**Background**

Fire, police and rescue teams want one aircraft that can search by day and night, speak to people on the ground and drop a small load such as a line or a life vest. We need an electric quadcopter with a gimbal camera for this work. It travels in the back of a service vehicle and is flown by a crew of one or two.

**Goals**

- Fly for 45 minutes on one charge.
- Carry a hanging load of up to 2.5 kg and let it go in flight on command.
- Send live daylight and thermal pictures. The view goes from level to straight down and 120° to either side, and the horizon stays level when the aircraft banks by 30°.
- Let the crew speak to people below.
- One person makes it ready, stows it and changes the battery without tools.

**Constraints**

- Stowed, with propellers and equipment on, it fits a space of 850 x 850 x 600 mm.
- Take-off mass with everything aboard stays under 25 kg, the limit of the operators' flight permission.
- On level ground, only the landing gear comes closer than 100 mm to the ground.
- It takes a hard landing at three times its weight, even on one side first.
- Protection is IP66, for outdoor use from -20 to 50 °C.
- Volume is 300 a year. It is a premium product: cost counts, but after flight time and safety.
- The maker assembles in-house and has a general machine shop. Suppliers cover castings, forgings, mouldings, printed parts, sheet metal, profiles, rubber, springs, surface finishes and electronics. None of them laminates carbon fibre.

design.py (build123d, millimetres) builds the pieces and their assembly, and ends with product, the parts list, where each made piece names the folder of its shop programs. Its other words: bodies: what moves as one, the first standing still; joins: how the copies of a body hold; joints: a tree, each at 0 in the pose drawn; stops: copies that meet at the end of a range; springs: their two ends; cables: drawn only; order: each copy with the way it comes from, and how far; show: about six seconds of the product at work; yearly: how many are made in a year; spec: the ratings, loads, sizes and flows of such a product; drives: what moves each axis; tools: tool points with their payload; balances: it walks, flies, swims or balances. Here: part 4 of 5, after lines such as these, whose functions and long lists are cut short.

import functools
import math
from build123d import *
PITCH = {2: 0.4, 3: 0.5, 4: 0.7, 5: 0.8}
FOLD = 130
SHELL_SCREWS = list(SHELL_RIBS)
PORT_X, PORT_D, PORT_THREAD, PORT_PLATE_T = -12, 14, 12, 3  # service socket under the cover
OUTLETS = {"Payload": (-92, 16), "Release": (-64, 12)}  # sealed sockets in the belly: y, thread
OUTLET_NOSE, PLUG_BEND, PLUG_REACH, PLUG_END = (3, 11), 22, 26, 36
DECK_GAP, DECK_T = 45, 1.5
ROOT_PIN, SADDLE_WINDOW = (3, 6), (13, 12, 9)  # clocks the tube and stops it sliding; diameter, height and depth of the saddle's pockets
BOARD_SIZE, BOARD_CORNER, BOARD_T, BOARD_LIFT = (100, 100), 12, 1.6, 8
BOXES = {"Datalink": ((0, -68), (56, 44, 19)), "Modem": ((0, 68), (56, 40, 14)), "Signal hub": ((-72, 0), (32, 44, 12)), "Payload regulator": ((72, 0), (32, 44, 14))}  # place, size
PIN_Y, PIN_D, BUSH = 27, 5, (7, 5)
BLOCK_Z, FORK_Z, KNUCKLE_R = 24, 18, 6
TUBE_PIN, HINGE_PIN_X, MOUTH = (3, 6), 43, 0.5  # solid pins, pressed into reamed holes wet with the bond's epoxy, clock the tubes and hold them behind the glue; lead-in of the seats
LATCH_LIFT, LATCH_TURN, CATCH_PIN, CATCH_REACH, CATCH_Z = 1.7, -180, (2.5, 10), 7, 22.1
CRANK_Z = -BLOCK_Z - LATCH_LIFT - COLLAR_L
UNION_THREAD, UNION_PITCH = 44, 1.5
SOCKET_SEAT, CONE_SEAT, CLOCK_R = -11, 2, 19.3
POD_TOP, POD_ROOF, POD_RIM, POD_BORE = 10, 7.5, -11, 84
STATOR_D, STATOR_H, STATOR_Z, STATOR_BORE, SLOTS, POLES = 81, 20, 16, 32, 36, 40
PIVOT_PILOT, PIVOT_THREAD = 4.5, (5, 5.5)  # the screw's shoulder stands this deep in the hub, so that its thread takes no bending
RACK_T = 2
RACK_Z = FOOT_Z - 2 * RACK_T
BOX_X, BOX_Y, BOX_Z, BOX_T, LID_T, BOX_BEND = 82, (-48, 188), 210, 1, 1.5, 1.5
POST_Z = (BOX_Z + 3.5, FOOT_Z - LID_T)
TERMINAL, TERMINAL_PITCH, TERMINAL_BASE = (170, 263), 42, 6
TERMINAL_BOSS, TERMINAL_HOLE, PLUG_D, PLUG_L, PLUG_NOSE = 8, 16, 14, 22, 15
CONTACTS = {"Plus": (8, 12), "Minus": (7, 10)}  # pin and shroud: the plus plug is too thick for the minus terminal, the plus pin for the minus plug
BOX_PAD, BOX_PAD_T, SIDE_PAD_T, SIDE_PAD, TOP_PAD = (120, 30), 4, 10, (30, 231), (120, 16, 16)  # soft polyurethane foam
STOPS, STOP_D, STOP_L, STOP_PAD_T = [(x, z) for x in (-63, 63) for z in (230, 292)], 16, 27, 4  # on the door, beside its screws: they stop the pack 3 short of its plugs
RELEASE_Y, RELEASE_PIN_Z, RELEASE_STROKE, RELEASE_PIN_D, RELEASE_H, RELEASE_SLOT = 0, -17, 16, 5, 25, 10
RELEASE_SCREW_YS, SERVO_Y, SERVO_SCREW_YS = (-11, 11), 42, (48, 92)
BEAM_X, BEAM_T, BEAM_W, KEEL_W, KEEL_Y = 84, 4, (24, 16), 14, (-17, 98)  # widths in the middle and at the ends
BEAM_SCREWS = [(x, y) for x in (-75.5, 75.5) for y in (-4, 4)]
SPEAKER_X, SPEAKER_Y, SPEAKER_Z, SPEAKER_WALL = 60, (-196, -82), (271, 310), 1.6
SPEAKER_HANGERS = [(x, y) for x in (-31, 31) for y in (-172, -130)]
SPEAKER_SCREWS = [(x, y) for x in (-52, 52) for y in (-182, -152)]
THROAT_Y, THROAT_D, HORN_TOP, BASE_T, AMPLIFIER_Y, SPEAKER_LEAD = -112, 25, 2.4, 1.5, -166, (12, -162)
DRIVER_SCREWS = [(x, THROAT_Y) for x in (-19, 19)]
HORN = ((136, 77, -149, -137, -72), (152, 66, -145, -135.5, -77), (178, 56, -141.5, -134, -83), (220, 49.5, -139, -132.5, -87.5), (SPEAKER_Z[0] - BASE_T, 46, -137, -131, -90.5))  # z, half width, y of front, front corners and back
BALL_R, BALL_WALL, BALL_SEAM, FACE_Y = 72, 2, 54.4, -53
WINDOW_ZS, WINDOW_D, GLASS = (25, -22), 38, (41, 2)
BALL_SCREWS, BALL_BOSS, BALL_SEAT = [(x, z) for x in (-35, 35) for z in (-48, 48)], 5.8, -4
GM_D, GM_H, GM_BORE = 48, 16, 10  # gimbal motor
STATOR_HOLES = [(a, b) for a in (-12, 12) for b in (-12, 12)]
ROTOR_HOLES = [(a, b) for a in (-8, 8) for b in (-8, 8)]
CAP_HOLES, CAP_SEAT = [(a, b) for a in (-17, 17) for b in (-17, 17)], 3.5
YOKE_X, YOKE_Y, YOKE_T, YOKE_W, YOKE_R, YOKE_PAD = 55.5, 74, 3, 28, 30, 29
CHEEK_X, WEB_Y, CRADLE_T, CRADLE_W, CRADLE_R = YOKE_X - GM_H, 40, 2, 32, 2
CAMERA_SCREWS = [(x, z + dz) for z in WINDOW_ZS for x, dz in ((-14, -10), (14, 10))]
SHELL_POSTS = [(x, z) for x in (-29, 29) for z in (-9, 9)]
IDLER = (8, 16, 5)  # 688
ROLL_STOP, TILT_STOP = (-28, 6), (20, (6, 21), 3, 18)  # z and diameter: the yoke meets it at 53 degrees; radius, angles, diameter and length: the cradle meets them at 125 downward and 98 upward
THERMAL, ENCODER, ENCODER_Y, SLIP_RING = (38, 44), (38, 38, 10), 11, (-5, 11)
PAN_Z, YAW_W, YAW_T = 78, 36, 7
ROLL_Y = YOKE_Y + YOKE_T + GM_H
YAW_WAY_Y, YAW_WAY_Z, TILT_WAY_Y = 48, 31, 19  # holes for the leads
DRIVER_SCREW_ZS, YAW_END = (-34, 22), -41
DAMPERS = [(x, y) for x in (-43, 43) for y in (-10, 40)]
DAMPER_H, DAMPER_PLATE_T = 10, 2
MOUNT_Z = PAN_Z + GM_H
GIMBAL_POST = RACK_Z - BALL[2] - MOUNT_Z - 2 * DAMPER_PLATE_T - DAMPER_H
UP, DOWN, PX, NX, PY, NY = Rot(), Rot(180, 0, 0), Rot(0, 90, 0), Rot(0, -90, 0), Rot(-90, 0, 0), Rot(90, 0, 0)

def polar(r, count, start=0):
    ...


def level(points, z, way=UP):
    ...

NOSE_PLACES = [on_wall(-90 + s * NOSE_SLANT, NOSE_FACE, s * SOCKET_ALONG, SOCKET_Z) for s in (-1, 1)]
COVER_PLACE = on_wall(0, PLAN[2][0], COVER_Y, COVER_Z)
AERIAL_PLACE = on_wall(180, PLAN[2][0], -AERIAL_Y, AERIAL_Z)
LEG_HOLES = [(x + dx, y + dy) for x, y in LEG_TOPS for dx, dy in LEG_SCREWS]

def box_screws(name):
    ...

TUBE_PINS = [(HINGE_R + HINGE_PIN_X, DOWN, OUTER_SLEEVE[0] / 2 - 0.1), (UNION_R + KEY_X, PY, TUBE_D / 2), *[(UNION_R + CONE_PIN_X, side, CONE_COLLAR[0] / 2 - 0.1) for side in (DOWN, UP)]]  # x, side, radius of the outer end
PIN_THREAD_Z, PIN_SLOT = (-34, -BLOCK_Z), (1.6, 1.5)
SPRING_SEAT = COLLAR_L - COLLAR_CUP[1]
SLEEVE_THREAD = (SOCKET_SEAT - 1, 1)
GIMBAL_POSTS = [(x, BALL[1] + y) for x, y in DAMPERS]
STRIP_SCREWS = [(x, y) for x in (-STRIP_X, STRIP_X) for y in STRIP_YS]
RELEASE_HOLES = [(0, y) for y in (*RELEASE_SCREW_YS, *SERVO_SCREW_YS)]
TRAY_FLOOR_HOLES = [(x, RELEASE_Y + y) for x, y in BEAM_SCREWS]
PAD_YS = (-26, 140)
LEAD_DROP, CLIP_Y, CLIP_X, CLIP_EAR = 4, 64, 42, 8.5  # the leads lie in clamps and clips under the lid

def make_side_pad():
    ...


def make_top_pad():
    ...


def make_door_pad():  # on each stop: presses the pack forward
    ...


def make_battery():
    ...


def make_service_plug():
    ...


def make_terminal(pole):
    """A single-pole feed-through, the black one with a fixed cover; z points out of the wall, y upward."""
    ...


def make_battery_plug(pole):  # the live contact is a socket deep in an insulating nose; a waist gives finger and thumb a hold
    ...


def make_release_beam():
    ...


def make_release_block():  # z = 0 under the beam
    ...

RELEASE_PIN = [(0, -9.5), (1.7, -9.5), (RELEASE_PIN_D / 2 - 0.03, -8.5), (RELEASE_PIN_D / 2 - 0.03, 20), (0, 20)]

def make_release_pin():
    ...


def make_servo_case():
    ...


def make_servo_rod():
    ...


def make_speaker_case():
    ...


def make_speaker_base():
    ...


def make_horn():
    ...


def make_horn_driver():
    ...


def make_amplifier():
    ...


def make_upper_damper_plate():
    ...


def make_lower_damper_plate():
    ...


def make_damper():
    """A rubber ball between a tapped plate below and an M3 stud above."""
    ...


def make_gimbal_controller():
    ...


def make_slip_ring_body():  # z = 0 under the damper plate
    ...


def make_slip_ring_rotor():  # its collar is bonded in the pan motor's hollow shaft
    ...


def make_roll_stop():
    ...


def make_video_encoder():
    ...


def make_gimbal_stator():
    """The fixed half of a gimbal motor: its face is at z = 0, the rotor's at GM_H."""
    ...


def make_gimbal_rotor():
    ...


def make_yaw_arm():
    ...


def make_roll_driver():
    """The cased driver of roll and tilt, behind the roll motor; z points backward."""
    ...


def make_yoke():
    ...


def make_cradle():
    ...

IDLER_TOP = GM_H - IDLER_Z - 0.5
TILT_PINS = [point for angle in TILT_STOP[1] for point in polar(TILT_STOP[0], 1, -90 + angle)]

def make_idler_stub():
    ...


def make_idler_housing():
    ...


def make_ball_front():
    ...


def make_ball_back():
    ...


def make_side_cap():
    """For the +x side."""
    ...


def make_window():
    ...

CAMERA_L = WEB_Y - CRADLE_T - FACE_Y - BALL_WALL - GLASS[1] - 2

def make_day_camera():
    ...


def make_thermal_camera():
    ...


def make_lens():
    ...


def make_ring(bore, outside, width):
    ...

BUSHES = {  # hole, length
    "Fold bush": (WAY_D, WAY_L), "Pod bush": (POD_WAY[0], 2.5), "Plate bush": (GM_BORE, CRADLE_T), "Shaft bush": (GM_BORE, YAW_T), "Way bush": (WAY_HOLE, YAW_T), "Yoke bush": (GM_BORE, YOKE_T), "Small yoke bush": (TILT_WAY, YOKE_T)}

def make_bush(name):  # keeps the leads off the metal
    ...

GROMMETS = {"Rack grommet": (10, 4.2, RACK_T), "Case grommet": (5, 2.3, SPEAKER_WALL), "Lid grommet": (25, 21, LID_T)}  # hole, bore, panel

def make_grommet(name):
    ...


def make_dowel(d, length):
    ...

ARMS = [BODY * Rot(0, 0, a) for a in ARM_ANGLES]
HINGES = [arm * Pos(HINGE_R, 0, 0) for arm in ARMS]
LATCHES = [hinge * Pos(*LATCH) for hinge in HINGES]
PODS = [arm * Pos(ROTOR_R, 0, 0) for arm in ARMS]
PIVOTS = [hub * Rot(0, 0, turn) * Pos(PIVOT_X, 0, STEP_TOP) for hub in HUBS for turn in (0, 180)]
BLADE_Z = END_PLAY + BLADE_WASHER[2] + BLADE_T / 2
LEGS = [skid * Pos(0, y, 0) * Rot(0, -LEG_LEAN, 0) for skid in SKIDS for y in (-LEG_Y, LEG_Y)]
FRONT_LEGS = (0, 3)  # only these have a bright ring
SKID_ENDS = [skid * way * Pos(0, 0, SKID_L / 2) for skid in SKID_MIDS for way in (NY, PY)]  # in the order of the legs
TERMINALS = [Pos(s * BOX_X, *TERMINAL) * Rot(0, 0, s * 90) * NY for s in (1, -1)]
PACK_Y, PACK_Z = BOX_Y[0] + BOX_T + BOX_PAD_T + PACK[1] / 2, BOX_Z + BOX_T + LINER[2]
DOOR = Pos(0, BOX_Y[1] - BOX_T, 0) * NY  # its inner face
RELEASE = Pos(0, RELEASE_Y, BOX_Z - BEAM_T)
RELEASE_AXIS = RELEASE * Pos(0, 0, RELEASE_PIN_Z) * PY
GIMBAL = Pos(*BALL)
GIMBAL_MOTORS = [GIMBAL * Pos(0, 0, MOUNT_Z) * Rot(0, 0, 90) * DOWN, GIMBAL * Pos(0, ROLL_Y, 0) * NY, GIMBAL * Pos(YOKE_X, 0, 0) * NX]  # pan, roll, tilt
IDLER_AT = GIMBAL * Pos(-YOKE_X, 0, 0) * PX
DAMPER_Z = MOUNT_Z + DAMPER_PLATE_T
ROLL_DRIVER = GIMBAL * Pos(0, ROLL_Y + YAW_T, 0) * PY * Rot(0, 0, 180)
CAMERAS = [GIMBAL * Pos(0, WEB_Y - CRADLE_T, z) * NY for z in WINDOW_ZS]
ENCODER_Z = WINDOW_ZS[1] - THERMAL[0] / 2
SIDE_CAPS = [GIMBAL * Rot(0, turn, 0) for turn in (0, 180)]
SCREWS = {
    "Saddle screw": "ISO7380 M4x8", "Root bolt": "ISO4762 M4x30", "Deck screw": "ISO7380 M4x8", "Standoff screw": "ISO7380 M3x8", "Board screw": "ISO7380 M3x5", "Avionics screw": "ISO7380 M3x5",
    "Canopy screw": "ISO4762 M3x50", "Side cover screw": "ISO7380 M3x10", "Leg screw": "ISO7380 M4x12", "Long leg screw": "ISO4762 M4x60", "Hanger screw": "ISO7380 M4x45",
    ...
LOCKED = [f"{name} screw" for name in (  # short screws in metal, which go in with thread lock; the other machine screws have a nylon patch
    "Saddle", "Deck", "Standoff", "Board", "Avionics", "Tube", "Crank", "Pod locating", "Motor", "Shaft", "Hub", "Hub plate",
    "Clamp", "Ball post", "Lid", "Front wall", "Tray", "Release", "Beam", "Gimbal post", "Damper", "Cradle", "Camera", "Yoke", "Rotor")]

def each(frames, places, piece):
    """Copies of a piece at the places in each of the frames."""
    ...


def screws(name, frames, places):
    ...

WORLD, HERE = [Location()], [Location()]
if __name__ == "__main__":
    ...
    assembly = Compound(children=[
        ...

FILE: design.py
        *each([DOOR], level(STOPS, STOP_L), make_door_pad()),  # Battery door pad
        *each(WORLD, [Pos(0, y, POST_Z[1]) * DOWN for y in PAD_YS], make_top_pad()),  # Battery top pad
        *each(WORLD, [Pos(s * (BOX_X - BOX_T), *SIDE_PAD) * way * Rot(0, 0, 90) for s, way in ((1, NX), (-1, PX))], make_side_pad()),  # Battery side pad
        Pos(0, PACK_Y, PACK_Z) * make_battery(),  # Battery-1
        TERMINALS[0] * make_terminal("Plus"),  # Plus terminal-1
        TERMINALS[0] * make_service_plug(),  # Service plug-1
        TERMINALS[1] * make_terminal("Minus"),  # Minus terminal-1
        TERMINALS[0] * Pos(0, 0, -TERMINAL_BOSS) * make_battery_plug("Plus"),  # Plus plug-1
        TERMINALS[1] * Pos(0, 0, -TERMINAL_BOSS) * make_battery_plug("Minus"),  # Minus plug-1
        *screws("Terminal screw", TERMINALS, [Pos(0, s * TERMINAL_PITCH / 2, -BOX_T) * DOWN for s in (-1, 1)]),  # Terminal screw
        RELEASE * make_release_beam(),  # Release beam-1
        *screws("Beam screw", WORLD, level(TRAY_FLOOR_HOLES, BOX_Z + BOX_T)),  # Beam screw, thread lock
        RELEASE * make_release_block(),  # Release block-1
        RELEASE * make_servo_case(),  # Release servo case-1
        RELEASE_AXIS * make_servo_rod(),  # Release servo rod-1
        RELEASE_AXIS * make_release_pin(),  # Release pin-1
        *each([RELEASE_AXIS], [way * Pos(0, 0, RELEASE_SLOT / 2 + 0.1) for way in (UP, DOWN)], make_ring(RELEASE_PIN_D, *BUSH)),  # Release bush
        *screws("Release screw", [RELEASE], level(RELEASE_HOLES, BEAM_T)),  # Release screw, thread lock

        Pos() * make_speaker_case(),  # Loudspeaker case-1
        Pos(*SPEAKER_LEAD, SPEAKER_Z[1] - SPEAKER_WALL) * make_grommet("Case grommet"),  # Case grommet-1
        Pos(0, 0, SPEAKER_Z[0] - BASE_T) * make_speaker_base(),  # Loudspeaker base-1
        Pos() * make_horn(),  # Loudspeaker horn-1
        Pos(0, THROAT_Y, SPEAKER_Z[0]) * make_horn_driver(),  # Loudspeaker driver-1
        Pos(0, AMPLIFIER_Y, SPEAKER_Z[0]) * make_amplifier(),  # Amplifier-1
        *screws("Driver screw", WORLD, level(DRIVER_SCREWS, HORN[-1][0] - HORN_TOP, DOWN)),  # Driver screw
        *screws("Speaker base screw", WORLD, level(SPEAKER_SCREWS, SPEAKER_Z[0] - BASE_T, DOWN)),  # Speaker base screw
        *screws("Speaker screw", WORLD, level(SPEAKER_HANGERS, RACK_Z + RACK_T)),  # Speaker screw

        *each(WORLD, level(GIMBAL_POSTS, RACK_Z - GIMBAL_POST), make_ring(3, 8, GIMBAL_POST)),  # Gimbal post
        *screws("Gimbal post screw", WORLD, level(GIMBAL_POSTS, RACK_Z + RACK_T)),  # Gimbal post screw, thread lock
        GIMBAL * Pos(0, 0, DAMPER_Z + DAMPER_H) * make_upper_damper_plate(),  # Upper damper plate-1
        *each([GIMBAL], level(DAMPERS, DAMPER_Z), make_damper()),  # Gimbal damper
        GIMBAL * Pos(0, 0, MOUNT_Z) * make_lower_damper_plate(),  # Lower damper plate-1
        *screws("Damper screw", [GIMBAL], level(DAMPERS, MOUNT_Z, DOWN)),  # Damper screw, thread lock
        GIMBAL * Pos(0, 0, DAMPER_Z) * make_gimbal_controller(),  # Gimbal controller-1
        *screws("Pan stator screw", [GIMBAL], level(STATOR_HOLES, DAMPER_Z + 3)),  # Pan stator screw
        *each(GIMBAL_MOTORS, HERE, make_gimbal_stator()),  # Gimbal motor stator
        *each(GIMBAL_MOTORS, HERE, make_gimbal_rotor()),  # Gimbal motor rotor
        *screws("Rotor screw", WORLD, [motor * Pos(a, b, GM_H + t) for motor, t in zip(GIMBAL_MOTORS, (4, YOKE_T)) for a, b in ROTOR_HOLES]),  # Rotor screw, thread lock
        GIMBAL * make_yaw_arm(),  # Pan arm-1
        *screws("Roll stator screw", GIMBAL_MOTORS[1:2], level(STATOR_HOLES, -YAW_T, DOWN)),  # Roll stator screw
        ROLL_DRIVER * make_roll_driver(),  # Roll driver-1
        *screws("Roll driver screw", [ROLL_DRIVER], [Pos(0, z, 5) for z in DRIVER_SCREW_ZS]),  # Roll driver screw
        GIMBAL * make_yoke(),  # Roll yoke-1
        *screws("Yoke screw", [GIMBAL_MOTORS[2], IDLER_AT], level(STATOR_HOLES, -YOKE_T, DOWN)),  # Yoke screw, thread lock
        GIMBAL * Pos(CHEEK_X, 0, 0) * NX * make_bush("Plate bush"),  # Plate bush-1
        GIMBAL * Pos(0, 0, MOUNT_Z) * make_slip_ring_body(),  # Slip ring body-1
        GIMBAL * Pos(0, 0, MOUNT_Z) * make_slip_ring_rotor(),  # Slip ring rotor-1
        GIMBAL * Pos(0, ROLL_Y, ROLL_STOP[0]) * NY * make_roll_stop(),  # Roll stop-1
        *each([IDLER_AT], level(TILT_PINS, 0), make_dowel(*TILT_STOP[2:])),  # Tilt stop pin
        GIMBAL * Pos(0, ROLL_Y, 0) * PY * make_bush("Shaft bush"),  # Shaft bush-1
        *each([GIMBAL], [Pos(0, YAW_WAY_Y, PAN_Z) * DOWN, Pos(0, ROLL_Y, YAW_WAY_Z) * PY], make_bush("Way bush")),  # Way bush
        GIMBAL * Pos(YOKE_X, 0, 0) * PX * make_bush("Yoke bush"),  # Yoke bush-1
        GIMBAL * Pos(YOKE_X, TILT_WAY_Y, 0) * PX * make_bush("Small yoke bush"),  # Small yoke bush-1
        IDLER_AT * make_idler_stub(),  # Idler stub-1
        IDLER_AT * make_idler_housing(),  # Idler housing-1
        IDLER_AT * Pos(0, 0, IDLER_TOP - IDLER[2]) * make_ring(IDLER[0], 10.6, IDLER[2]),  # Idler bearing inner ring-1
        IDLER_AT * Pos(0, 0, IDLER_TOP - IDLER[2]) * make_ring(10.9, *IDLER[1:]),  # Idler bearing outer ring-1
        *each(SIDE_CAPS, HERE, make_side_cap()),  # Ball side cap
        *screws("Side cap screw", SIDE_CAPS, [Pos(YOKE_X + YOKE_T + CAP_SEAT, y, z) * PX for y, z in CAP_HOLES]),  # Side cap screw
        GIMBAL * make_cradle(),  # Camera cradle-1
        *screws("Cradle screw", [GIMBAL_MOTORS[2], IDLER_AT], level(ROTOR_HOLES, GM_H + CRADLE_T)),  # Cradle screw, thread lock
        CAMERAS[0] * make_day_camera(),  # Day camera-1
        CAMERAS[0] * Pos(0, 0, CAMERA_L - 6) * make_lens(),  # Day camera lens-1
        CAMERAS[1] * make_thermal_camera(),  # Thermal camera-1
        GIMBAL * Pos(0, ENCODER_Y, ENCODER_Z) * DOWN * make_video_encoder(),  # Video encoder-1
        *screws("Camera screw", [GIMBAL], [Pos(x, WEB_Y, z) * PY for x, z in CAMERA_SCREWS]),  # Camera screw, thread lock
        GIMBAL * make_ball_back(),  # Ball back shell-1
        *screws("Ball back screw", [GIMBAL], [Pos(x, WEB_Y - CRADLE_T, z) * NY for x, z in SHELL_POSTS]),  # Ball back screw
        GIMBAL * make_ball_front(),  # Ball front shell-1
        *screws("Ball shell screw", [GIMBAL], [Pos(x, BALL_SEAT, z) * NY for x, z in BALL_SCREWS]),  # Ball shell screw
        GIMBAL * Pos(0, FACE_Y + BALL_WALL, WINDOW_ZS[0]) * PY * make_window(),  # Day window-1
        GIMBAL * Pos(0, FACE_Y + BALL_WALL, WINDOW_ZS[1]) * PY * make_window(),  # Thermal window-1
    ])


# ======== The product
AL, SHEET, BENT, STAINLESS, HARDENED, NYLON = "aluminium 6061-T6", "aluminium 7075-T6", "aluminium 5052-H32", "stainless steel 303", "stainless steel 420", "PA12"
BLACK, CARBON, BRIGHT, RED, DARK = "#1a1a1a anodised", "#141414 anodised", "aluminium", "#e01414 plastic", "#1c1c1c plastic"
MADE = {
    "Lower plate": (SHEET, CARBON), "Upper plate": (SHEET, CARBON), "Root saddle": (AL, BLACK), "Root cap": (AL, BLACK), "Power board": ("FR4", "green plastic"), "Damping pad": ("foam", "black foam"),
    "Lower shell": ("PC-ABS", RED), "Canopy": ("PC-ABS", RED), "End gasket": ("rubber EPDM", "#c01010 rubber"), "Side gasket": ("rubber EPDM", "#c01010 rubber"), "Arm seal": ("rubber EPDM", "black rubber"), "Side cover": (AL, BLACK),
    "Mast arm tube": (SHEET, CARBON), "Inner tube": (SHEET, CARBON), "Middle tube": (SHEET, CARBON), "Outer tube": (SHEET, CARBON), "Inner hinge": (AL, BLACK), "Outer hinge": (AL, BLACK),
    "Hinge pin": (HARDENED, "stainless steel"), "Latch bolt": (HARDENED, "stainless steel"), "Latch collar": (AL, BRIGHT), "Latch crank": ("stainless steel 304", "stainless steel"), "Latch knob": (AL, BRIGHT),
    "Union socket": (AL, BLACK), "Union cone": (AL, BLACK), "Lock sleeve": (AL, BLACK), "Motor pod": (AL, BLACK), "Pod cap": (AL, BLACK), "Pod cover": (AL, BLACK),
    "Stator carrier": (AL, BLACK), "Inner spacer": (AL, BRIGHT), "Motor shaft": (HARDENED, "stainless steel"), "Bell cap": (AL, BLACK), "Flux ring": ("mild steel S235", "#1a1a1a paint"),
    "Propeller hub": (AL, BLACK), "Blade bush": ("phosphor bronze", "bronze"), "Hub plate": (AL, BLACK), "Propeller blade CCW": ("PA6-GF30", "#303030 plastic"), "Propeller blade CW": ("PA6-GF30", "#303030 plastic"),
    "Leg socket": (AL, BLACK), "Strut": (SHEET, CARBON), "Leg ring": (AL, BRIGHT), "Tee half": ("PA6-GF30", DARK), "Skid": (SHEET, CARBON), "Skid sleeve": ("foam", "#1e1e1e foam"), "Front skid sleeve": ("foam", "#1e1e1e foam"), "Skid plug": (AL, BRIGHT),
    "Mast foot": (NYLON, DARK), "Mast strap": (NYLON, DARK), "Mast": (SHEET, CARBON), "Antenna seat": (AL, BLACK),
    "Hanger post": (AL, BRIGHT), "Rail clamp": (AL, BRIGHT), "Rail": (SHEET, CARBON), "Rack plate": (SHEET, "#2a1414 anodised"), "Rack strip": (SHEET, "#2a1414 anodised"), "Ball post": (AL, "chrome"),
    "Battery box lid": (SHEET, CARBON), "Battery tray": (BENT, CARBON), "Box post": (AL, BRIGHT), "Box front wall": (BENT, CARBON), "Battery door": (BENT, CARBON), "Battery pad": ("foam", "black foam"), "Battery top pad": ("foam", "black foam"), "Battery side pad": ("foam", "black foam"),
    "Release block": (AL, BLACK), "Release pin": (STAINLESS, "stainless steel"), "Loudspeaker case": ("PC-ABS", DARK), "Loudspeaker base": (AL, BLACK), "Loudspeaker horn": ("PC-ABS", DARK),
    "Upper damper plate": (AL, BLACK), "Lower damper plate": (AL, BLACK), "Pan arm": (AL, BLACK), "Roll yoke": (BENT, BLACK), "Idler stub": (AL, BLACK), "Idler housing": (AL, BLACK), "Camera cradle": (BENT, BLACK),
    "Ball side cap": ("PC-ABS", DARK), "Ball back shell": ("PC-ABS", DARK), "Ball front shell": ("PC-ABS", DARK),
    "Leg brace": (AL, BRIGHT), "Port plate": (AL, BRIGHT), "Cover gasket": ("rubber EPDM", "black rubber"), "Tube bung": ("rubber EPDM", "black rubber"), "Battery door pad": ("foam", "black foam"),
    "Battery liner": ("PET", "black plastic"), "Battery stop": ("PA6", DARK), "Release beam": (AL, BRIGHT), "Latch spring": ("stainless steel 304", "stainless steel")}
BRIGHT_SCREWS = ("Tube set screw", "Crank screw", "Socket pinch screw", "Tee screw", "Long tee screw", "Hanger pinch screw", "Clamp screw", "Strip screw", "Front wall screw", "Lid screw", "Speaker screw")


def named(name):
    return f"{name}, thread lock" if name in LOCKED else name


def thread(male, d, start, end, pitch=None):
    return {"male": male, "d": d, "pitch": pitch or PITCH[d], "from": list(start), "to": list(end)}


def tapped(points, z0, z1, d=3):
    return [thread(False, d, (x, y, z0), (x, y, z1)) for x, y in points]


def unit(name, grams, finish=DARK, material="plastic", threads=()):
    return {"bought": name, "grams": grams, "finish": finish, "material": material, **({"threads": list(threads)} if threads else {})}


def box_unit(name, what, grams):
    x, y = BOXES[name][0]
    return unit(what, grams, BLACK, "aluminium", tapped([(a - x, b - y) for a, b in box_screws(name)], 0, 4))


MOTOR = "frameless outrunner motor 8120, 36 slots, 40 poles, N42SH magnets, 100 KV, 44.4 V, 2.5 N m"
GIMBAL_MOTOR = "brushless gimbal motor 4108, 12 V, 0.2 N m, hollow shaft, with bearings and magnetic encoder"
SERVO = "IP66 linear servo actuator 12 V, 60 N, stroke 16, self-locking, with potentiometer"
DAY_CAMERA = "zoom camera block 12 V 3 W, with inertial sensor and its serial output"
TERMINAL_NAME = "sealed feed-through battery terminal 150 A with lead clamp and shrouded {} mm pin"
SLIP_RING_NAME = "capsule slip ring, 12 ways of 2 A, for supply, Ethernet, CAN and a serial pair, outside 10"
CAMERA_THREADS = tapped([(x, z - WINDOW_ZS[0]) for x, z in CAMERA_SCREWS[:2]], 0, 6)
TERMINAL_THREADS = tapped([(0, s * TERMINAL_PITCH / 2) for s in (-1, 1)], 0, 6)
BOUGHT = {
    "Standoff": unit("aluminium round spacer M3 x 45, threaded, outside 6", 2.6, "red anodised", "aluminium", tapped([(0, 0)], 0, DECK_GAP)),
    "Board spacer": unit("aluminium round spacer M3 x 8, threaded, outside 6", 0.5, BRIGHT, "aluminium", tapped([(0, 0)], 0, BOARD_LIFT)),
    "Gimbal post": unit("aluminium round spacer M3 x 25, threaded, outside 8", 2.9, BLACK, "aluminium", tapped([(0, 0)], 0, GIMBAL_POST)),
    "Flight controller": unit("flight controller 5 V 3 W, with gyroscopes, accelerometers and barometer", 85, "dark grey paint", "aluminium"),
    "Datalink": box_unit("Datalink", "video and control datalink radio 12 V 6 W, with two Ethernet ports and audio output", 75), "Modem": box_unit("Modem", "4G modem 12 V 3 W, with Ethernet port", 50),
    "Signal hub": box_unit("Signal hub", "isolating CAN hub 5 V 0.5 W", 22),
    "Payload regulator": box_unit("Payload regulator", "cased step-down regulator 18 to 60 V, 12 V 8 A, three outlets with electronic fuses", 35),
    **{f"{name} socket": unit(f"sealed keyed panel socket M{OUTLETS[name][1]}, {ways} ways of 3 A", grams, threads=[thread(True, OUTLETS[name][1], (0, 0, a), (0, 0, b), 1) for a, b in ((0, -9), OUTLET_NOSE)])
       for name, ways, grams in (("Payload", 14, 9), ("Release", 4, 5))},
    **{f"{name} plug": unit(f"sealed keyed {what} of 3 A, with coupling nut M{OUTLETS[name][1]}", grams, threads=[thread(False, OUTLETS[name][1], (0, 0, OUTLET_NOSE[0] + 1), (0, 0, OUTLET_NOSE[1]), 1)])
       for name, what, grams in (("Payload", "angled plug, 14 ways", 13), ("Release", "plug, 4 ways", 7))},
    **{name: unit(f"polyamide lock nut M{d} x {pitch}", grams, material="PA66", threads=[thread(False, d, (0, 0, 0), (0, 0, high), pitch)])
       for name, d, pitch, high, grams in (("Gland nut", 12, 1.5, 5, 0.8), ("Payload socket nut", 16, 1, 4, 0.7), ("Release socket nut", 12, 1, 5, 0.8))},
    "Union outlet": unit("round socket insert with flange and keyway, 2 ways of 60 A and 4 signal ways, outside 29", 17), "Union plug": unit("round plug insert with key, 2 ways of 60 A and 4 signal ways, outside 26", 7),
    "GNSS antenna": unit("GNSS receiver with compass, 5 V 0.5 W", 40),
    "Nose socket": unit("sealed panel antenna socket M10 with tethered dust cap", 12, threads=[thread(True, 10, (0, 0, 0), (0, 0, -9), 0.75)]),
    "Blade antenna": unit("4G blade antenna, panel mount M8", 12, threads=[thread(True, 8, (0, 0, 0), (0, 0, -8), 1.25)]),
    "Body vent": unit("membrane vent M12 x 1.5, IP67", 3, threads=[thread(True, 12, (0, 0, 0), (0, 0, -8), 1.5)]),
    "Pod vent": unit("membrane vent M5 with tethered cap", 2, threads=[thread(True, 5, (0, 0, 0), (0, 0, -4))]),
    "Cable gland": {"bought": "GLAND M12", "finish": DARK}, "Nose socket nut": {"bought": "ISO4035 M10x0.75"}, "Antenna nut": {"bought": "ISO4035 M8"},
    "Service socket": unit("panel USB-C socket M12 x 1.5", 5, threads=[thread(True, PORT_THREAD, (0, 0, 0), (0, 0, -12), 1.5)]), "Service socket nut": {"bought": "ISO4035 M12x1.5"},
    "Canopy insert": {"bought": "INSERT M3x5"}, "Strip nut": {"bought": "ISO10511 M3", "finish": "stainless steel"}, "Leg screw washer": {"bought": "ISO7089 M4", "finish": "stainless steel"},
    "Canopy screw sleeve": unit("aluminium spacer sleeve 3.2 x 6 x 40", 2.2, BLACK, "aluminium"), **{f"{name} sealing washer": {"bought": "NYLON M3", "finish": DARK} for name in ("Canopy", "Side cover", "Pod")},
    "Union O-ring": {"bought": "ORING 31x1"}, "Hanger O-ring": {"bought": "ORING 7x1"}, "Blade wave washer": {"bought": "DIN137 M6", "finish": "stainless steel"},
    "Phase lead seal": unit("three-hole sealing insert for an 11 mm hole", 0.4, "black rubber", "rubber EPDM"), "Mast lead seal": unit("sealing insert for a 7 mm hole", 0.2, "black rubber", "rubber EPDM"),
    "Fold O-ring": {"bought": "ORING 24x1.5"}, "Pod O-ring": {"bought": f"ORING {POD_BORE}x1"}, "Hinge nut": {"bought": "ISO7040 M5", "finish": "stainless steel"},
    "Hinge disc springs": unit("three nested disc springs DIN 2093 A 10, 1.75 free, pressed to 1.56, 990 N", 0.7, "stainless steel", "stainless steel"),
    "Hinge friction washer": unit("phosphor bronze thrust washer 5.3 x 10 x 1", 0.5, "bronze", "phosphor bronze"), "Crank washer": unit("large washer ISO 7093 M3", 0.35, "stainless steel", "stainless steel"),
    **{name: {"bought": f"ISO2338 {d}x{length}", "material": "stainless steel", "finish": "stainless steel"} for name, (d, length) in (("Root pin", ROOT_PIN), ("Tube pin", TUBE_PIN), ("Tilt stop pin", TILT_STOP[2:]))},
    "Latch pin": unit("spring pin ISO 8752 2.5 x 10", 0.25, "stainless steel", "stainless steel"),
    "Leg screw sleeve": unit("aluminium spacer sleeve 4.3 x 7 x 2", 0.13, BRIGHT, "aluminium"),

    "Motor sealing washer": unit("soft aluminium sealing washer 4.1 x 8 x 0.5", 0.05, BRIGHT, "aluminium"), "Bearing wave washer": unit("wave washer for ball bearings, 18.5 x 23.5, 1.5 free, 60 N", 0.3, "stainless steel", "stainless steel"),
    "Release bush": unit("wrapped composite bush 5 x 7 x 5", 0.7, "bronze", "bronze with PTFE lining"), "Lead clip": unit("self-adhesive cable clip for 6.5 mm", 0.5, material="PA66"),
    "Lead clamp": unit("cable clamp for 6.5 mm, with brass insert M3", 1.3, material="PA66", threads=tapped([(CLIP_EAR, 0)], 0, 2 * LEAD_DROP)),
    "Roll stop": unit("aluminium spacer 6 x 19 with M3 stud", 1.5, BLACK, "aluminium", [thread(True, 3, (0, 0, 0), (0, 0, -6))]),
    "Slip ring body": unit(SLIP_RING_NAME, 3), "Slip ring rotor": unit(SLIP_RING_NAME, 1.5),
    "Video encoder": unit("cased two-channel H.265 video encoder 12 V 3 W, with Ethernet port and a 5 V 0.5 A outlet", 22, BLACK, "aluminium"),
    "Hinge bush": unit("wrapped composite bush 5 x 7 x 5", 0.7, "bronze", "bronze with PTFE lining"), "Union pin": {"bought": "ISO2338 2x5", "finish": "stainless steel"},
    "Speed controller": unit("potted field-oriented speed controller, 18 to 63 V, 80 A peak", 60, BLACK, "aluminium"),
    "Position lamp": unit("LED position lamp 12 V 1 W", 7, "#e8e8e8 plastic", "PC"),
    "Motor stator": unit(MOTOR, 270, "dark grey paint", "electrical steel"), "Motor winding": unit(MOTOR, 125, "copper", "copper"), "Motor magnet ring": unit(MOTOR, 58.5, "nickel", "NdFeB"),
    "Motor bearing outer ring": {"bought": "BEARING 6901"}, "Motor bearing inner ring": {"bought": "BEARING 6901"}, "Idler bearing outer ring": {"bought": "BEARING 688"}, "Idler bearing inner ring": {"bought": "BEARING 688"},
    "Shaft washer": unit("large washer ISO 7093 M5", 1.4, "stainless steel", "stainless steel"), "Blade washer": unit("thrust washer 6.2 x 22 x 1 of fibre-filled bearing polymer, for 80 MPa", 0.5, "black plastic", "PPS-GF40"),
    "Blade pivot screw": unit("low-head shoulder screw 6 x 20, M5, with thread lock", 6, "blackened steel", "stainless steel", [thread(True, PIVOT_THREAD[0], (0, 0, -PIVOT_PILOT), (0, 0, -PIVOT_PILOT - PIVOT_THREAD[1]))]),
    "Rail thumb screw": unit("knurled thumb screw M3 x 14, high", 3.8, "stainless steel", "stainless steel", [thread(True, 3, (0, 0, 0), (0, 0, -14))]),
    "Door thumb screw": unit("knurled thumb screw M3 x 8, high", 3.5, "stainless steel", "stainless steel", [thread(True, 3, (0, 0, 0), (0, 0, -8))]),
    "Rail plug": unit("tube plug 16 x 0.8", 0.8, "black rubber", "rubber EPDM"),
    **{name: unit(f"rubber grommet for a {hole} mm hole", hole / 25, "black rubber", "rubber EPDM") for name, (hole, *_) in GROMMETS.items()},
    **{name: unit(f"nylon cable bush for a {hole} mm hole, {length} long", 0.1, material="PA66") for name, (hole, length) in BUSHES.items()},
    "Battery": unit("sealed semi-solid lithium polymer battery 12S 44.4 V 36 Ah, 275 Wh/kg, 180 A and 360 A peak, with protection board, thermistor and webbing handle", 5800, "dark grey plastic"),
    "Plus terminal": unit(TERMINAL_NAME.format(CONTACTS["Plus"][0]) + ", red, with a base for a service disconnect", 30, "#e02020 plastic", threads=TERMINAL_THREADS),
    "Service plug": unit("sealed pull-out service disconnect plug with anti-spark contact and 150 A MIDI fuse for 58 V DC, red", 25, "#e02020 plastic"),
    "Minus terminal": unit(TERMINAL_NAME.format(CONTACTS["Minus"][0]) + ", black, with cover", 40, threads=TERMINAL_THREADS),
    "Plus plug": unit("sealed, insulated anti-spark socket plug 8 mm, 150 A, red", 12, "#e02020 plastic"), "Minus plug": unit("sealed, insulated socket plug 7 mm, 150 A, black", 11),
    "Release servo case": unit(SERVO, 34, threads=tapped([(0, y) for y in SERVO_SCREW_YS], 0, -7)),
    "Release servo rod": unit(SERVO, 6, "stainless steel", "stainless steel", [thread(True, 3, (0, 0, RELEASE_PIN[-1][1]), (0, 0, RELEASE_PIN[-1][1] - 5))]),
    "Loudspeaker driver": unit("IP66 compression driver 8 ohm 20 W, with sealed terminals", 170, "blackened steel", "steel", tapped([(x, 0) for x, _ in DRIVER_SCREWS], 0, 8)), "Amplifier": unit("cased IP66 audio amplifier 12 V 20 W, with sealed sockets", 55, BLACK, "aluminium"),
    "Gimbal damper": unit("rubber gimbal damper 15 x 10, M3 stud and tapped hole", 3, "black rubber", "silicone rubber", [thread(True, 3, (0, 0, DAMPER_H), (0, 0, DAMPER_H + 8)), *tapped([(0, 0)], 0, 5)]),
    "Gimbal controller": unit("cased gimbal controller with pan driver, CAN and serial sensor input, 12 V 5 W", 35, BLACK, "aluminium"), "Roll driver": unit("cased two-axis gimbal motor driver for roll and tilt, 12 V 2 A, on CAN, with encoder inputs", 34, BLACK, "aluminium"),
    "Gimbal motor stator": unit(GIMBAL_MOTOR, 55, BLACK, "aluminium", tapped(STATOR_HOLES, 0, 6)), "Gimbal motor rotor": unit(GIMBAL_MOTOR, 35, BLACK, "aluminium", tapped(ROTOR_HOLES, GM_H, GM_H - 5.5)),
    "Day camera": unit(DAY_CAMERA, 140, threads=CAMERA_THREADS), "Day camera lens": unit(DAY_CAMERA, 8, "#0c3848 glass", "glass"), "Thermal camera": unit("thermal camera core 5 V 1.5 W with lens", 95, threads=CAMERA_THREADS),
    "Day window": unit("coated glass window 41 x 2", 6.6, "#0c2430 clear", "glass"), "Thermal window": unit("germanium window 41 x 2", 14, "#261640 glass", "germanium"),
    **{named(name): {"bought": part, "material": "stainless steel", "finish": "stainless steel" if name in BRIGHT_SCREWS else "#1a1a1a passivated"} for name, part in SCREWS.items()}}
# Sockets, plugs, antenna, glands, vents and lamps are sold with their sealing rings, and the motors' bearings with rubber seals (2RS): these aren't drawn
pieces = {name: {"folder": name.lower().replace(" ", "_"), "material": material, "finish": finish} for name, (material, finish) in MADE.items()} | BOUGHT
# The lock sleeve is turned hand tight, 5 N m on a greased thread, and locked by its set screw at 1.5 N m. It comes off only to exchange a motor with its tube: its thread is listed and it has no joint
pieces["Union socket"]["threads"] = [thread(True, UNION_THREAD, (0, 0, SOCKET_SEAT), (0, 0, 0), UNION_PITCH)]
pieces["Hinge pin"]["threads"] = [thread(True, PIN_D, *[(0, 0, z) for z in PIN_THREAD_Z])]
pieces["Lock sleeve"]["threads"] = [thread(False, UNION_THREAD, (0, 0, SLEEVE_THREAD[0]), (0, 0, SLEEVE_THREAD[1]), UNION_PITCH)]


def some(name, count=1, group=0):
    """The names of count copies: the first lot, or the lot with that number."""
    return [f"{named(name)}-{group * count + k + 1}" for k in range(count)]


def of(k, *lots):
    """The copies on arm or leg k, from names or (name, copies on each)."""
    return [copy for lot in lots for copy in (some(lot, 1, k) if isinstance(lot, str) else some(*lot, k))]


def xyz(place, point=(0, 0, 0)):
    return [round(v, 3) for v in (place * Pos(*point)).position]


def way(place, direction):
    return xyz(Rot(*place.orientation), direction)


def put(copies, direction=None, travel=30, place=Location()):
    copies = [copies] if isinstance(copies, str) else copies
    return {"put": copies} if direction is None else {"put": copies, "from": way(place, direction), "travel": travel}


def group(name, steps, direction, travel, place=Location()):
    """Built aside, then put in."""
    return [{"group": name, "steps": steps}, put("@" + name, direction, travel, place)]


X, Y, Z, BACK, FRONT, BELOW = (1, 0, 0), (0, 1, 0), (0, 0, 1), (-1, 0, 0), (0, -1, 0), (0, 0, -1)
INNER_TUBES = ["Mast arm tube-1", *some("Inner tube", 3)]
SKID_SLEEVES = ["Front skid sleeve-1", *some("Skid sleeve", 2), "Front skid sleeve-2"]
BLADES = [f"Propeller blade {'CW' if k % 2 else 'CCW'}-{k // 2 * 2 + i + 1}" for k in range(4) for i in range(2)]
bodies, joins, joints, stops, springs, drives = {"frame": []}, [], [], [], [], []
BLADE_FOLD = 94


def arm_steps(k):
    arm, n = ARMS[k], k + 1
    one, pair = lambda name: f"{named(name)}-{n}", lambda name: some(name, 2, k)
    step = lambda copies, direction=None, travel=30: put(copies, direction, travel, arm)
    aside = lambda name, steps, direction, travel: group(f"{name} {n}", steps, direction, travel, arm)
    rings = list(zip(pair("Motor bearing outer ring"), pair("Motor bearing inner ring")))
    bell = [step(one("Bell cap")), step(one("Motor shaft"), Z, 40), *aside("magnets", [step(one("Flux ring")), step(one("Motor magnet ring"), BELOW)], BELOW, 30)]
    motor = [step(one("Stator carrier")), step(list(rings[1]), BELOW), step(one("Inner spacer"), BELOW), step(list(rings[0]), BELOW), step([one("Motor stator"), one("Motor winding")], Z),
             *aside("bell", bell, Z, 40), step(one("Shaft washer"), BELOW), step(one("Shaft screw"), BELOW)]
    cover = [step(one("Pod cover")), step(one("Speed controller"), Z), step(one("Pod vent"), BELOW), step(one("Pod O-ring"), Z)]
    pins = some("Tube pin", len(TUBE_PINS), k)
    pod = [step(one("Motor pod")), step(one("Pod bush"), BACK, 20), step([one("Phase lead seal"), one("Bearing wave washer")], Z), *aside("motor", motor, Z, 20), step(some("Motor sealing washer", 4, k), BELOW), step(some("Motor screw", 4, k), BELOW)]
    middle_tube = [step(one("Middle tube")), step(one("Union socket"), X, 45), step(pins[1], Y, 10), step(one("Union outlet"), BACK, 110)]
    motor_tube = [step(one("Outer tube")), step(one("Union cone"), BACK), step(pins[2], BELOW, 10), step(pins[3], Z, 10), step([one("Union pin"), one("Union plug")], BACK, 45), step(one("Union O-ring"), BACK, 45), step(one("Tube bung"), X, 10)]
    outer = [step(one("Outer hinge")), step(pair("Hinge bush")[0], Z, 10), step(pair("Hinge bush")[1], BELOW, 10), step(pair("Fold bush")[1], BACK), *aside("middle tube", middle_tube, X, 50), step(pins[0], BELOW, 10),
             *aside("motor tube", motor_tube, X, 45), step(one("Lock sleeve"), X, 220), step(one("Sleeve lock screw"), BELOW, 10), *aside("pod", pod, X, 55), step(one("Pod cap"), Z), step(some("Pod clamp screw", 4, k), Z), step(one("Pod locating screw"), Z),
             *aside("pod cover", cover, BELOW, 30), step(some("Pod sealing washer", 4, k), BELOW), step(some("Pod cover screw", 4, k), BELOW), step(one("Position lamp"), BELOW), step(pair("Lamp screw"), BELOW)]
    crank = [step(one("Latch crank")), step(one("Latch knob"), BELOW), step(pair("Crank screw")[0], Z)]
    sets = some("Tube set screw", 4, k)
    return [step(INNER_TUBES[k]), step(one("Arm seal"), BACK, 100), step(one("Inner hinge"), X, 60), step(pair("Tube screw")[0], Z), step(pair("Tube screw")[1], BELOW), step(sets[:2], Y), step(sets[2:], FRONT),
            step([one("Fold O-ring"), pair("Fold bush")[0]], X), *aside("outer arm", outer, X, 30), step(pair("Hinge friction washer"), BACK, 25), step(one("Hinge pin"), Z, 65), step(one("Hinge disc springs"), BELOW), step(one("Hinge nut"), BELOW),
            *aside("bolt", [step(one("Latch bolt")), step(one("Latch pin"), BACK, 15)], Z, 65), step(one("Latch spring"), BELOW), step(one("Latch collar"), BELOW), *aside("crank", crank, BELOW, 10),
            step(one("Crank washer"), BELOW), step(pair("Crank screw")[1], BELOW)]


def propeller_steps(k):
    washers, bushes = some("Blade washer", 4, k), some("Blade bush", 2, k)
    blades = [step for blade, bush in zip(BLADES[2 * k:], bushes) for step in group(f"bushed {blade}", [put(blade), put(bush, Z, 15)], Z, 30)]
    return [put(of(k, "Propeller hub"), Z), put(some("Hub screw", 4, k), Z), put(some("Blade wave washer", 2, k), Z), put(washers[0::2], Z), *blades, put(washers[1::2], Z),
            put(of(k, "Hub plate"), Z), put(some("Hub plate screw", 2, k), Z), put(some("Blade pivot screw", 2, k), Z)]


for k in range(4):
    n = k + 1
    bodies[f"arm {n}"] = of(k, "Outer hinge", ("Hinge bush", 2), "Middle tube", "Union socket", "Union O-ring", "Union cone", "Union pin", "Union outlet", "Union plug", ("Tube pin", len(TUBE_PINS)), "Lock sleeve", "Sleeve lock screw", "Outer tube", "Tube bung", "Motor pod", "Pod bush", "Pod cap", ("Pod clamp screw", 4),
                            "Pod locating screw", "Phase lead seal", "Pod cover", "Pod O-ring", ("Pod sealing washer", 4), ("Pod cover screw", 4), "Speed controller", "Pod vent", "Position lamp", ("Lamp screw", 2),
                            "Stator carrier", ("Motor screw", 4), ("Motor sealing washer", 4), "Bearing wave washer", "Motor stator", "Motor winding", ("Motor bearing outer ring", 2)) + [f"Fold bush-{2 * n}"]
    bodies[f"latch {n}"] = of(k, "Latch bolt", "Latch pin", "Latch collar", "Latch crank", "Latch knob", "Crank washer", ("Crank screw", 2))
    bodies[f"rotor {n}"] = of(k, ("Motor bearing inner ring", 2), "Inner spacer", "Motor shaft", "Bell cap", "Flux ring", "Motor magnet ring", "Shaft washer", "Shaft screw", "Propeller hub", ("Hub screw", 4),
                              "Hub plate", ("Hub plate screw", 2), ("Blade wave washer", 2), ("Blade washer", 4), ("Blade pivot screw", 2))
    # The latch locks the arm open, and is turned anticlockwise from above to do so, which draws the faces together; the hinge's friction keeps the arm folded
    springs.append({"copy": f"Latch spring-{n}", "from": [f"latch {n}", xyz(LATCHES[k], (0, 0, CRANK_Z + SPRING_SEAT))], "to": ["frame", xyz(LATCHES[k], (0, 0, -BLOCK_Z))]})
    stops += [{"joint": f"latch {n}.{move}", "at": at, "between": of(k, piece, "Inner hinge")}
              for move, at, piece in (("slide", 0, "Latch bolt"), ("slide", LATCH_LIFT, "Latch collar"), ("turn", 0, "Latch pin"), ("turn", LATCH_TURN, "Latch pin"))]
    joints += [{"name": f"latch {n}", "type": "turn-slide", "on": "frame", "moves": f"latch {n}", "at": xyz(LATCHES[k]), "axis": Z, "range": {"slide": [0, LATCH_LIFT], "turn": [LATCH_TURN, 0]},
                "after": {f"latch {n}.slide": LATCH_LIFT}, "holds_by": of(k, "Latch pin", "Inner hinge")},
               {"name": f"fold {n}", "type": "hinge", "on": "frame", "moves": f"arm {n}", "at": xyz(HINGES[k], (0, PIN_Y, 0)), "axis": Z, "range": [0, FOLD],
                "after": {f"latch {n}.turn": LATCH_TURN, f"blade {2 * k + 1}": 90, f"blade {2 * k + 2}": -90}, "holds_by": of(k, "Latch bolt", "Outer hinge")},
               {"name": f"rotor {n}", "type": "hinge", "on": f"arm {n}", "moves": f"rotor {n}", "at": xyz(PODS[k], (0, 0, STATOR_Z)), "axis": Z}]
    stops += [{"joint": f"fold {n}", "at": at, "between": of(k, "Outer hinge", "Inner hinge")} for at in (0, FOLD)]
    drives.append({"joint": f"rotor {n}", "by": of(k, "Motor stator", "Motor magnet ring"), "rated": 2.5, "peak": 5, "speed": 23000})
    for j in (2 * k, 2 * k + 1):
        bodies[f"blade {j + 1}"] = [BLADES[j], f"Blade bush-{j + 1}"]
        joins.append([f"Blade bush-{j + 1}", BLADES[j], "glue"])
        joints.append({"name": f"blade {j + 1}", "type": "hinge", "on": f"rotor {n}", "moves": f"blade {j + 1}", "at": xyz(PIVOTS[j], (0, 0, BLADE_Z)), "axis": Z, "range": [-BLADE_FOLD, BLADE_FOLD],
                       "holds_by": [f"Blade washer-{2 * j + 2}", BLADES[j]]})
        stops += [{"joint": f"blade {j + 1}", "at": at, "between": [BLADES[j], f"Propeller hub-{n}"]} for at in (-BLADE_FOLD, BLADE_FOLD)]
    joins += [[INNER_TUBES[k], f"{name}-{n}", how] for name, how in (("Root saddle", "clamp"), ("Root cap", "clamp"), ("Inner hinge", "glue"))]
    joins += [[f"{a}-{n}", f"{b}-{n}", how] for a, b, how in (
        ("Middle tube", "Outer hinge", "glue"), ("Middle tube", "Union socket", "glue"), ("Outer tube", "Union cone", "glue"), ("Union pin", "Union cone", "press"), ("Outer tube", "Motor pod", "clamp"), ("Outer tube", "Pod cap", "clamp"),
        ("Speed controller", "Pod cover", "glue"), ("Motor stator", "Stator carrier", "glue"), ("Motor shaft", "Bell cap", "press"), ("Flux ring", "Bell cap", "glue"), ("Motor magnet ring", "Flux ring", "glue"),
        ("Pod bush", "Motor pod", "glue"), ("Tube bung", "Outer tube", "press"), ("Phase lead seal", "Motor pod", "press"), ("Latch pin", "Latch bolt", "press"), ("Root pin", "Root saddle", "press"),
        ("Fold O-ring", "Inner hinge", "glue"), ("Union outlet", "Union socket", "glue"), ("Union plug", "Union cone", "glue"), ("Strut", "Leg socket", "clamp"))]
    joins += [[copy, f"{seat}-{n}", "press"] for name, seat in (("Hinge bush", "Outer hinge"), ("Motor bearing inner ring", "Motor shaft")) for copy in some(name, 2, k)]
    joins.append([f"Motor bearing outer ring-{2 * n}", f"Stator carrier-{n}", "press"])
    joins += [[bush, f"{half} hinge-{n}", "glue"] for bush, half in zip(some("Fold bush", 2, k), ("Inner", "Outer"))]
    joins += [[pin, f"{seat}-{n}", "press"] for pin, seat in zip(some("Tube pin", len(TUBE_PINS), k), ("Outer hinge", "Union socket", "Union cone", "Union cone"))]
    joins += [[half, tube, "clamp"] for half in some("Tee half", 2, k) for tube in (f"Strut-{n}", f"Skid-{k // 2 + 1}")]
    joins += [[SKID_SLEEVES[k], f"Skid-{k // 2 + 1}", "press"], [f"Skid plug-{n}", f"Skid-{k // 2 + 1}", "glue"], [f"Rail plug-{n}", f"Rail-{k // 2 + 1}", "press"], [f"Canopy insert-{n}", "Canopy-1", "press"]]

LEG_RINGS = dict(zip(FRONT_LEGS, some("Leg ring", 2)))
joins += [[ring, f"Strut-{k + 1}", "glue"] for k, ring in LEG_RINGS.items()]
RAIL_CLAMPS = [some("Rail clamp", 4, k) + some("Rail clamp", 2, 4 + k) for k in range(2)]
joins += [[clamp, f"Rail-{k + 1}", "clamp"] for k in range(2) for clamp in RAIL_CLAMPS[k]]
joins += [[seal, "Lower shell-1", "glue"] for seal in of(0, ("End gasket", 2), ("Side gasket", 2), ("Leg screw sleeve", len(LEG_HOLES)))]  # with polyurethane sealant
joins += [[copy, f"{on}-1", "glue"] for lot, on in (("Battery pad", "Box front wall"), ("Battery liner", "Battery tray"), (("Battery top pad", 2), "Battery box lid"), (("Lead clip", 2), "Battery box lid")) for copy in of(0, lot)]
joins += [[pad, stop, "glue"] for pad, stop in zip(some("Battery door pad", len(STOPS)), some("Battery stop", len(STOPS)))]
joins += [[copy, f"{seat}-1", "press"] for name, seat in (("Release bush", "Release block"), ("Tilt stop pin", "Idler stub")) for copy in some(name, 2)]
joins += [[pad, "Battery tray-1", "glue"] for pad in some("Battery side pad", 2)] + [[grommet, f"{panel}-1", "snap"] for name, panel in (("Lid grommet", "Battery box lid"), ("Rack grommet", "Rack plate")) for grommet in some(name, 2)]
joins += [[bush, f"{host}-1", "glue"] for bush, host in zip(of(0, "Plate bush", "Yoke bush", "Small yoke bush", "Shaft bush", ("Way bush", 2)), ("Camera cradle", *["Roll yoke"] * 2, *["Pan arm"] * 3))]
joins += [[f"{a}-1", f"{b}-1", how] for a, b, how in (
    ("Damping pad", "Upper plate", "glue"), ("Flight controller", "Damping pad", "glue"), ("Mast foot", "Mast arm tube", "clamp"), ("Mast strap", "Mast arm tube", "clamp"), ("Mast", "Mast foot", "glue"), ("Antenna seat", "Mast", "glue"),
    ("GNSS antenna", "Antenna seat", "glue"), ("Amplifier", "Loudspeaker base", "glue"), ("Day camera lens", "Day camera", "glue"), ("Day window", "Ball front shell", "glue"), ("Thermal window", "Ball front shell", "glue"),
    ("Video encoder", "Thermal camera", "glue"), ("Slip ring body", "Lower damper plate", "glue"), ("Slip ring rotor", "Gimbal motor rotor", "glue"), ("Port plate", "Lower shell", "glue"), ("Mast lead seal", "Mast foot", "press"), ("Plus plug", "Plus terminal", "press"), ("Minus plug", "Minus terminal", "press"),
    ("Service plug", "Plus terminal", "snap"), ("Case grommet", "Loudspeaker case", "snap"), ("Idler bearing inner ring", "Idler stub", "press"), ("Idler bearing outer ring", "Idler housing", "press"))]

bodies["pan"] = ["Gimbal motor rotor-1", "Slip ring rotor-1", "Roll stop-1", "Pan arm-1", "Gimbal motor stator-2", "Roll driver-1", "Shaft bush-1", *some("Way bush", 2), *some("Rotor screw", 4), *some("Roll stator screw", 4), *some("Roll driver screw", 2)]
bodies["roll"] = ["Gimbal motor rotor-2", "Roll yoke-1", "Yoke bush-1", "Small yoke bush-1", "Gimbal motor stator-3", "Idler stub-1", "Idler bearing inner ring-1", *some("Tilt stop pin", 2), *some("Rotor screw", 4, 1), *some("Yoke screw", 8), *some("Ball side cap", 2), *some("Side cap screw", 8)]
bodies["camera"] = ["Gimbal motor rotor-3", "Plate bush-1", *of(0, "Video encoder", "Camera cradle", "Idler housing", "Idler bearing outer ring", ("Cradle screw", 8), "Day camera", "Day camera lens", "Thermal camera", ("Camera screw", 4),
                                               "Ball back shell", ("Ball back screw", 4), "Ball front shell", ("Ball shell screw", 4), "Day window", "Thermal window")]
bodies["release"] = ["Release servo rod-1", "Release pin-1"]
# The gimbal's ranges are its controller's. Switched off, roll and tilt end at their stops, and pan turns on its slip ring
for n, (name, on, moves, axis, reach) in enumerate((("pan", "frame", "pan", Z, (-150, 150)), ("roll", "pan", "roll", Y, (-40, 40)), ("tilt", "roll", "camera", X, (-90, 120))), 1):
    joints.append({"name": name, "type": "hinge", "on": on, "moves": moves, "at": xyz(GIMBAL_MOTORS[n - 1], (0, 0, GM_H / 2)), "axis": axis, "range": list(reach)})
    drives.append({"joint": name, "by": [f"Gimbal motor stator-{n}", f"Gimbal motor rotor-{n}"], "rated": 0.2, "peak": 0.35, "speed": 90})
joints.append({"name": "release", "type": "slide", "on": "frame", "moves": "release", "at": xyz(RELEASE_AXIS), "axis": Y, "range": [0, RELEASE_STROKE]})
drives.append({"joint": "release", "by": ["Release servo case-1", "Release servo rod-1"], "rated": 30, "peak": 60, "speed": 12, "brake": True})

shell = [put("Lower shell-1"), put([*some("Cable gland", 2), "Body vent-1", "Payload socket-1", "Release socket-1"], BELOW),
         put([*some("Gland nut", 3), "Payload socket nut-1", "Release socket nut-1", *some("Leg screw sleeve", len(LEG_HOLES))], Z),
         *[put(f"{name}-{k + 1}", side, 12, NOSE_PLACES[k]) for k in range(2) for name, side in (("Nose socket", Z), ("Nose socket nut", BELOW))],
         put("Blade antenna-1", Z, 12, AERIAL_PLACE), put("Antenna nut-1", BELOW, 8, AERIAL_PLACE),
         put("Port plate-1", Y, 30, COVER_PLACE), put("Service socket-1", Z, 20, COVER_PLACE), put("Service socket nut-1", BELOW, 12, COVER_PLACE),
         *[put(copies, Z, 12, COVER_PLACE) for copies in ("Cover gasket-1", "Side cover-1", some("Side cover sealing washer", 2), some("Side cover screw", 2))]]
deck = [put("Upper plate-1"), put([f"{name}-1" for name in BOXES], Z), put(some("Avionics screw", 2 * len(BOXES)), BELOW), put("Damping pad-1", Z), put("Flight controller-1", Z)]
order = [put("Lower plate-1"), put(some("Root saddle", 4), Z), put(some("Root pin", 4), Z), put(some("Saddle screw", 12), BELOW), put(some("Standoff", 4) + some("Board spacer", 4), Z), put(some("Standoff screw", 4) + some("Board screw", 4), BELOW),
         put("Power board-1", Z), put(some("Board screw", 4, 1), Z), put(some("Hanger post", 4), BELOW), *group("lower shell", shell, BELOW, 70), put(some("Hanger O-ring", 4), BELOW),
         put(some("Leg socket", 4), BELOW, 50), put(some("Leg screw", 8), Z)]
for k, side in enumerate((X, BACK)):
    rail = [put(f"Rail-{k + 1}"), put(RAIL_CLAMPS[k], Y, 500), put(some("Rail thumb screw", 4, k) + some("Hanger pinch screw", 2, k), side), put(f"Rail plug-{2 * k + 1}", FRONT), put(f"Rail plug-{2 * k + 2}", Y)]
    order += group(f"rail {k + 1}", rail, BELOW, 40)
order.append(put(some("Hanger screw", 4), Z, 50))
for k in range(4):
    order += group(f"arm {k + 1}", arm_steps(k), Z, 60)
mast = [put("Mast foot-1"), put("Mast lead seal-1", BELOW), put("Mast-1", Z), put("Antenna seat-1", Z), put("GNSS antenna-1", Z)]
order += [*group("mast", mast, Z, 40), put("Mast strap-1", BELOW), put(some("Mast screw", 2), BELOW),
          put(some("Root cap", 4), Z), put(some("Root bolt", 16), Z, 40), put(some("Leg brace", 4), Z, 50), *group("deck", deck, Z, 30), put(some("Deck screw", 8) + some("Standoff screw", 4, 1) + some("Leg screw washer", 8), Z),
          put(some("Long leg screw", 8), Z, 65), put(some("End gasket", 2) + some("Side gasket", 2), Z, 70), *group("canopy", [put("Canopy-1"), put(some("Canopy insert", len(SHELL_SCREWS)), BELOW)], Z, 80),
          *[put(some(name, len(SHELL_SCREWS)), BELOW, 70) for name in ("Canopy sealing washer", "Canopy screw sleeve", "Canopy screw")]]
for k in range(4):
    order += group(f"strut {k + 1}", [put(f"Strut-{k + 1}"), put(LEG_RINGS[k], Z, 80, LEGS[k])], BELOW, 60, LEGS[k]) if k in LEG_RINGS else [put(f"Strut-{k + 1}", BELOW, 60, LEGS[k])]
    order.append(put(f"Socket pinch screw-{k + 1}", FRONT, 20, LEGS[k]))
for k in range(2):
    leg, halves, tee_screws = LEGS[2 * k], some("Tee half", 4, k), some("Tee screw", 4, k) + some("Long tee screw", 4, k)
    order += [put(halves[1::2], BACK, 30, leg), put(f"Skid-{k + 1}", X, 30, leg), put(halves[0::2], X, 30, leg), put(tee_screws[0::2], X, 30, leg), put(tee_screws[1::2], BACK, 30, leg)]
order += [put(copy, Z, travel, SKID_ENDS[k]) for k in range(4) for copy, travel in ((f"Skid plug-{k + 1}", 20), (SKID_SLEEVES[k], 190))]

lid = [put("Battery box lid-1"), put(["Ball post-2", *some("Lid grommet", 2)], Z), put(some("Ball post screw", 1, 1), BELOW), put(some("Box post", 4) + some("Battery top pad", 2) + some("Lead clip", 2) + some("Lead clamp", 2), BELOW), put(some("Lid screw", 6), Z)]
servo = [put(["Release servo case-1", "Release servo rod-1"]), put("Release pin-1", FRONT), *group("jaws", [put("Release block-1"), put("Release bush-1", Y, 15), put("Release bush-2", FRONT, 15)], FRONT, 40),
         put("Release beam-1", Z), put(some("Release screw", len(RELEASE_HOLES)), Z)]
tray = [put("Battery tray-1"), put("Plus terminal-1", X), put("Minus terminal-1", BACK), put(some("Terminal screw", 2), BACK), put(some("Terminal screw", 2, 1), X),
        *group("release", servo, BELOW, 20), put(some("Beam screw", len(BEAM_SCREWS)) + ["Battery liner-1"], Z), put(some("Battery side pad", 2), Z, 110)]
door = [put("Battery door-1"), put(some("Battery stop", len(STOPS)), FRONT), put(some("Stop screw", len(STOPS)), Y), put(some("Battery door pad", len(STOPS)), FRONT)]
order += [*group("box lid", lid, BELOW, 60), put(some("Clamp screw", 4, 1), BELOW), *group("tray", tray, BELOW, 120), put(some("Tray screw", 4), X, 12), put(some("Tray screw", 4, 1), BACK, 12),
          *group("front wall", [put("Box front wall-1"), put("Battery pad-1", Y)], FRONT, 20), put(some("Front wall screw", 4), FRONT)]

horn = [put("Loudspeaker base-1"), put(["Loudspeaker driver-1", "Amplifier-1"], Z), put("Loudspeaker case-1", Z, 40), put("Case grommet-1", Z), put(some("Speaker base screw", 4), BELOW), put("Loudspeaker horn-1", BELOW), put(some("Driver screw", 2), BELOW, 150)]
motor = lambda n: [f"Gimbal motor stator-{n}", f"Gimbal motor rotor-{n}"]
idler = [put("Idler housing-1"), put(["Idler bearing outer ring-1", "Idler bearing inner ring-1"], BACK), *group("stub", [put("Idler stub-1"), put(some("Tilt stop pin", 2), X)], BACK, 30)]
ball = [put("Camera cradle-1"), put("Plate bush-1", X), put(motor(3), X), put(some("Cradle screw", 4), BACK, 15), *group("idler", idler, BACK, 20), put(some("Cradle screw", 4, 1), X, 15),
        put(["Day camera-1", "Day camera lens-1"], FRONT, 70), put("Thermal camera-1", FRONT, 70), put(some("Camera screw", 4), Y), put("Video encoder-1", BELOW), put("Ball back shell-1", Y, 70), put(some("Ball back screw", 4), FRONT, 100),
        *group("ball front", [put("Ball front shell-1"), put(["Day window-1", "Thermal window-1"], Y, 60)], FRONT, 70), put(some("Ball shell screw", 4), FRONT, 60)]
gimbal = [put("Pan arm-1"), put("Way bush-1", Z), put(["Way bush-2", "Shaft bush-1"], Y), put(motor(1), Z), put(some("Rotor screw", 4), BELOW), put("Roll stop-1", FRONT), put(motor(2), FRONT), put(some("Roll stator screw", 4), Y), put("Roll driver-1", Y), put(some("Roll driver screw", 2), Y),
          put("Roll yoke-1", FRONT), put(["Yoke bush-1", "Small yoke bush-1"], X), put(some("Rotor screw", 4, 1), FRONT),
          *group("damper plate", [put("Lower damper plate-1"), put(some("Gimbal damper", 4), Z), put(some("Damper screw", 4), BELOW)], Z, 20), put(["Slip ring body-1", "Slip ring rotor-1"], Z), put("Gimbal controller-1", Z), put(some("Pan stator screw", 4), Z, 40),
          put("Upper damper plate-1", Z), put(some("Gimbal post", 4), Z), *group("ball", ball, FRONT, 120), put(some("Yoke screw", 4), X), put(some("Yoke screw", 4, 1), BACK),
          put("Ball side cap-1", X), put("Ball side cap-2", BACK), put(some("Side cap screw", 4), X), put(some("Side cap screw", 4, 1), BACK)]
rack = [put("Rack plate-1"), put([*some("Rack strip", 2), "Ball post-1", *some("Rack grommet", 2)], Z), put(some("Strip screw", len(STRIP_SCREWS)), Z), put([*some("Strip nut", len(STRIP_SCREWS)), *some("Ball post screw")], BELOW),
        *group("loudspeaker", horn, BELOW, 20), put(some("Speaker screw", 4), Z), *group("gimbal", gimbal, BELOW, 20), put(some("Gimbal post screw", 4), Z)]
order += [put("Release plug-1", BELOW, 200), *group("rack", rack, BELOW, 60), put(some("Clamp screw", 4), BELOW), {"put": ["Payload plug-1"], "path": [[0, 0, -9], [30, 0, 0], [0, -320, 0]]}, *[step for k in range(4) for step in propeller_steps(k)],
          put("Battery-1", Y, 250), put("Minus plug-1", X, 16), put("Plus plug-1", BACK, 16), *group("door", door, Y, 40), put(some("Door thumb screw", 4), Y), put("Service plug-1", X, 20)]


def lead(d, colour, *runs):
    """A run is a body, a frame, and points in that frame with their directions."""
    return {"d": d, "finish": f"{colour} rubber", "through": [[body, xyz(place, point), way(place, tuple(Vector(heading).normalized()))] for body, place, *points in runs for point, heading in points]}


def slack(phase):
    """Two open turns in the inner tube, which pay out when the arm folds."""
    start, pitch, r = 98, 50, 11
    angles = [math.radians(phase + 90 * k) for k in range(9)]
    return [((start + pitch * k / 4, r * math.cos(a), r * math.sin(a)), (pitch / math.tau, -r * math.sin(a), r * math.cos(a))) for k, a in enumerate(angles)]


def round_the_cup(r, z, angles):
    """Part of a turn under the pod's roof: slack that lets the cover down with its controller."""
    turn = math.copysign(1, angles[-1] - angles[0])
    return [((x, y, z), (-turn * y, turn * x, 0)) for a in angles for x, y in polar(r, 1, a)]
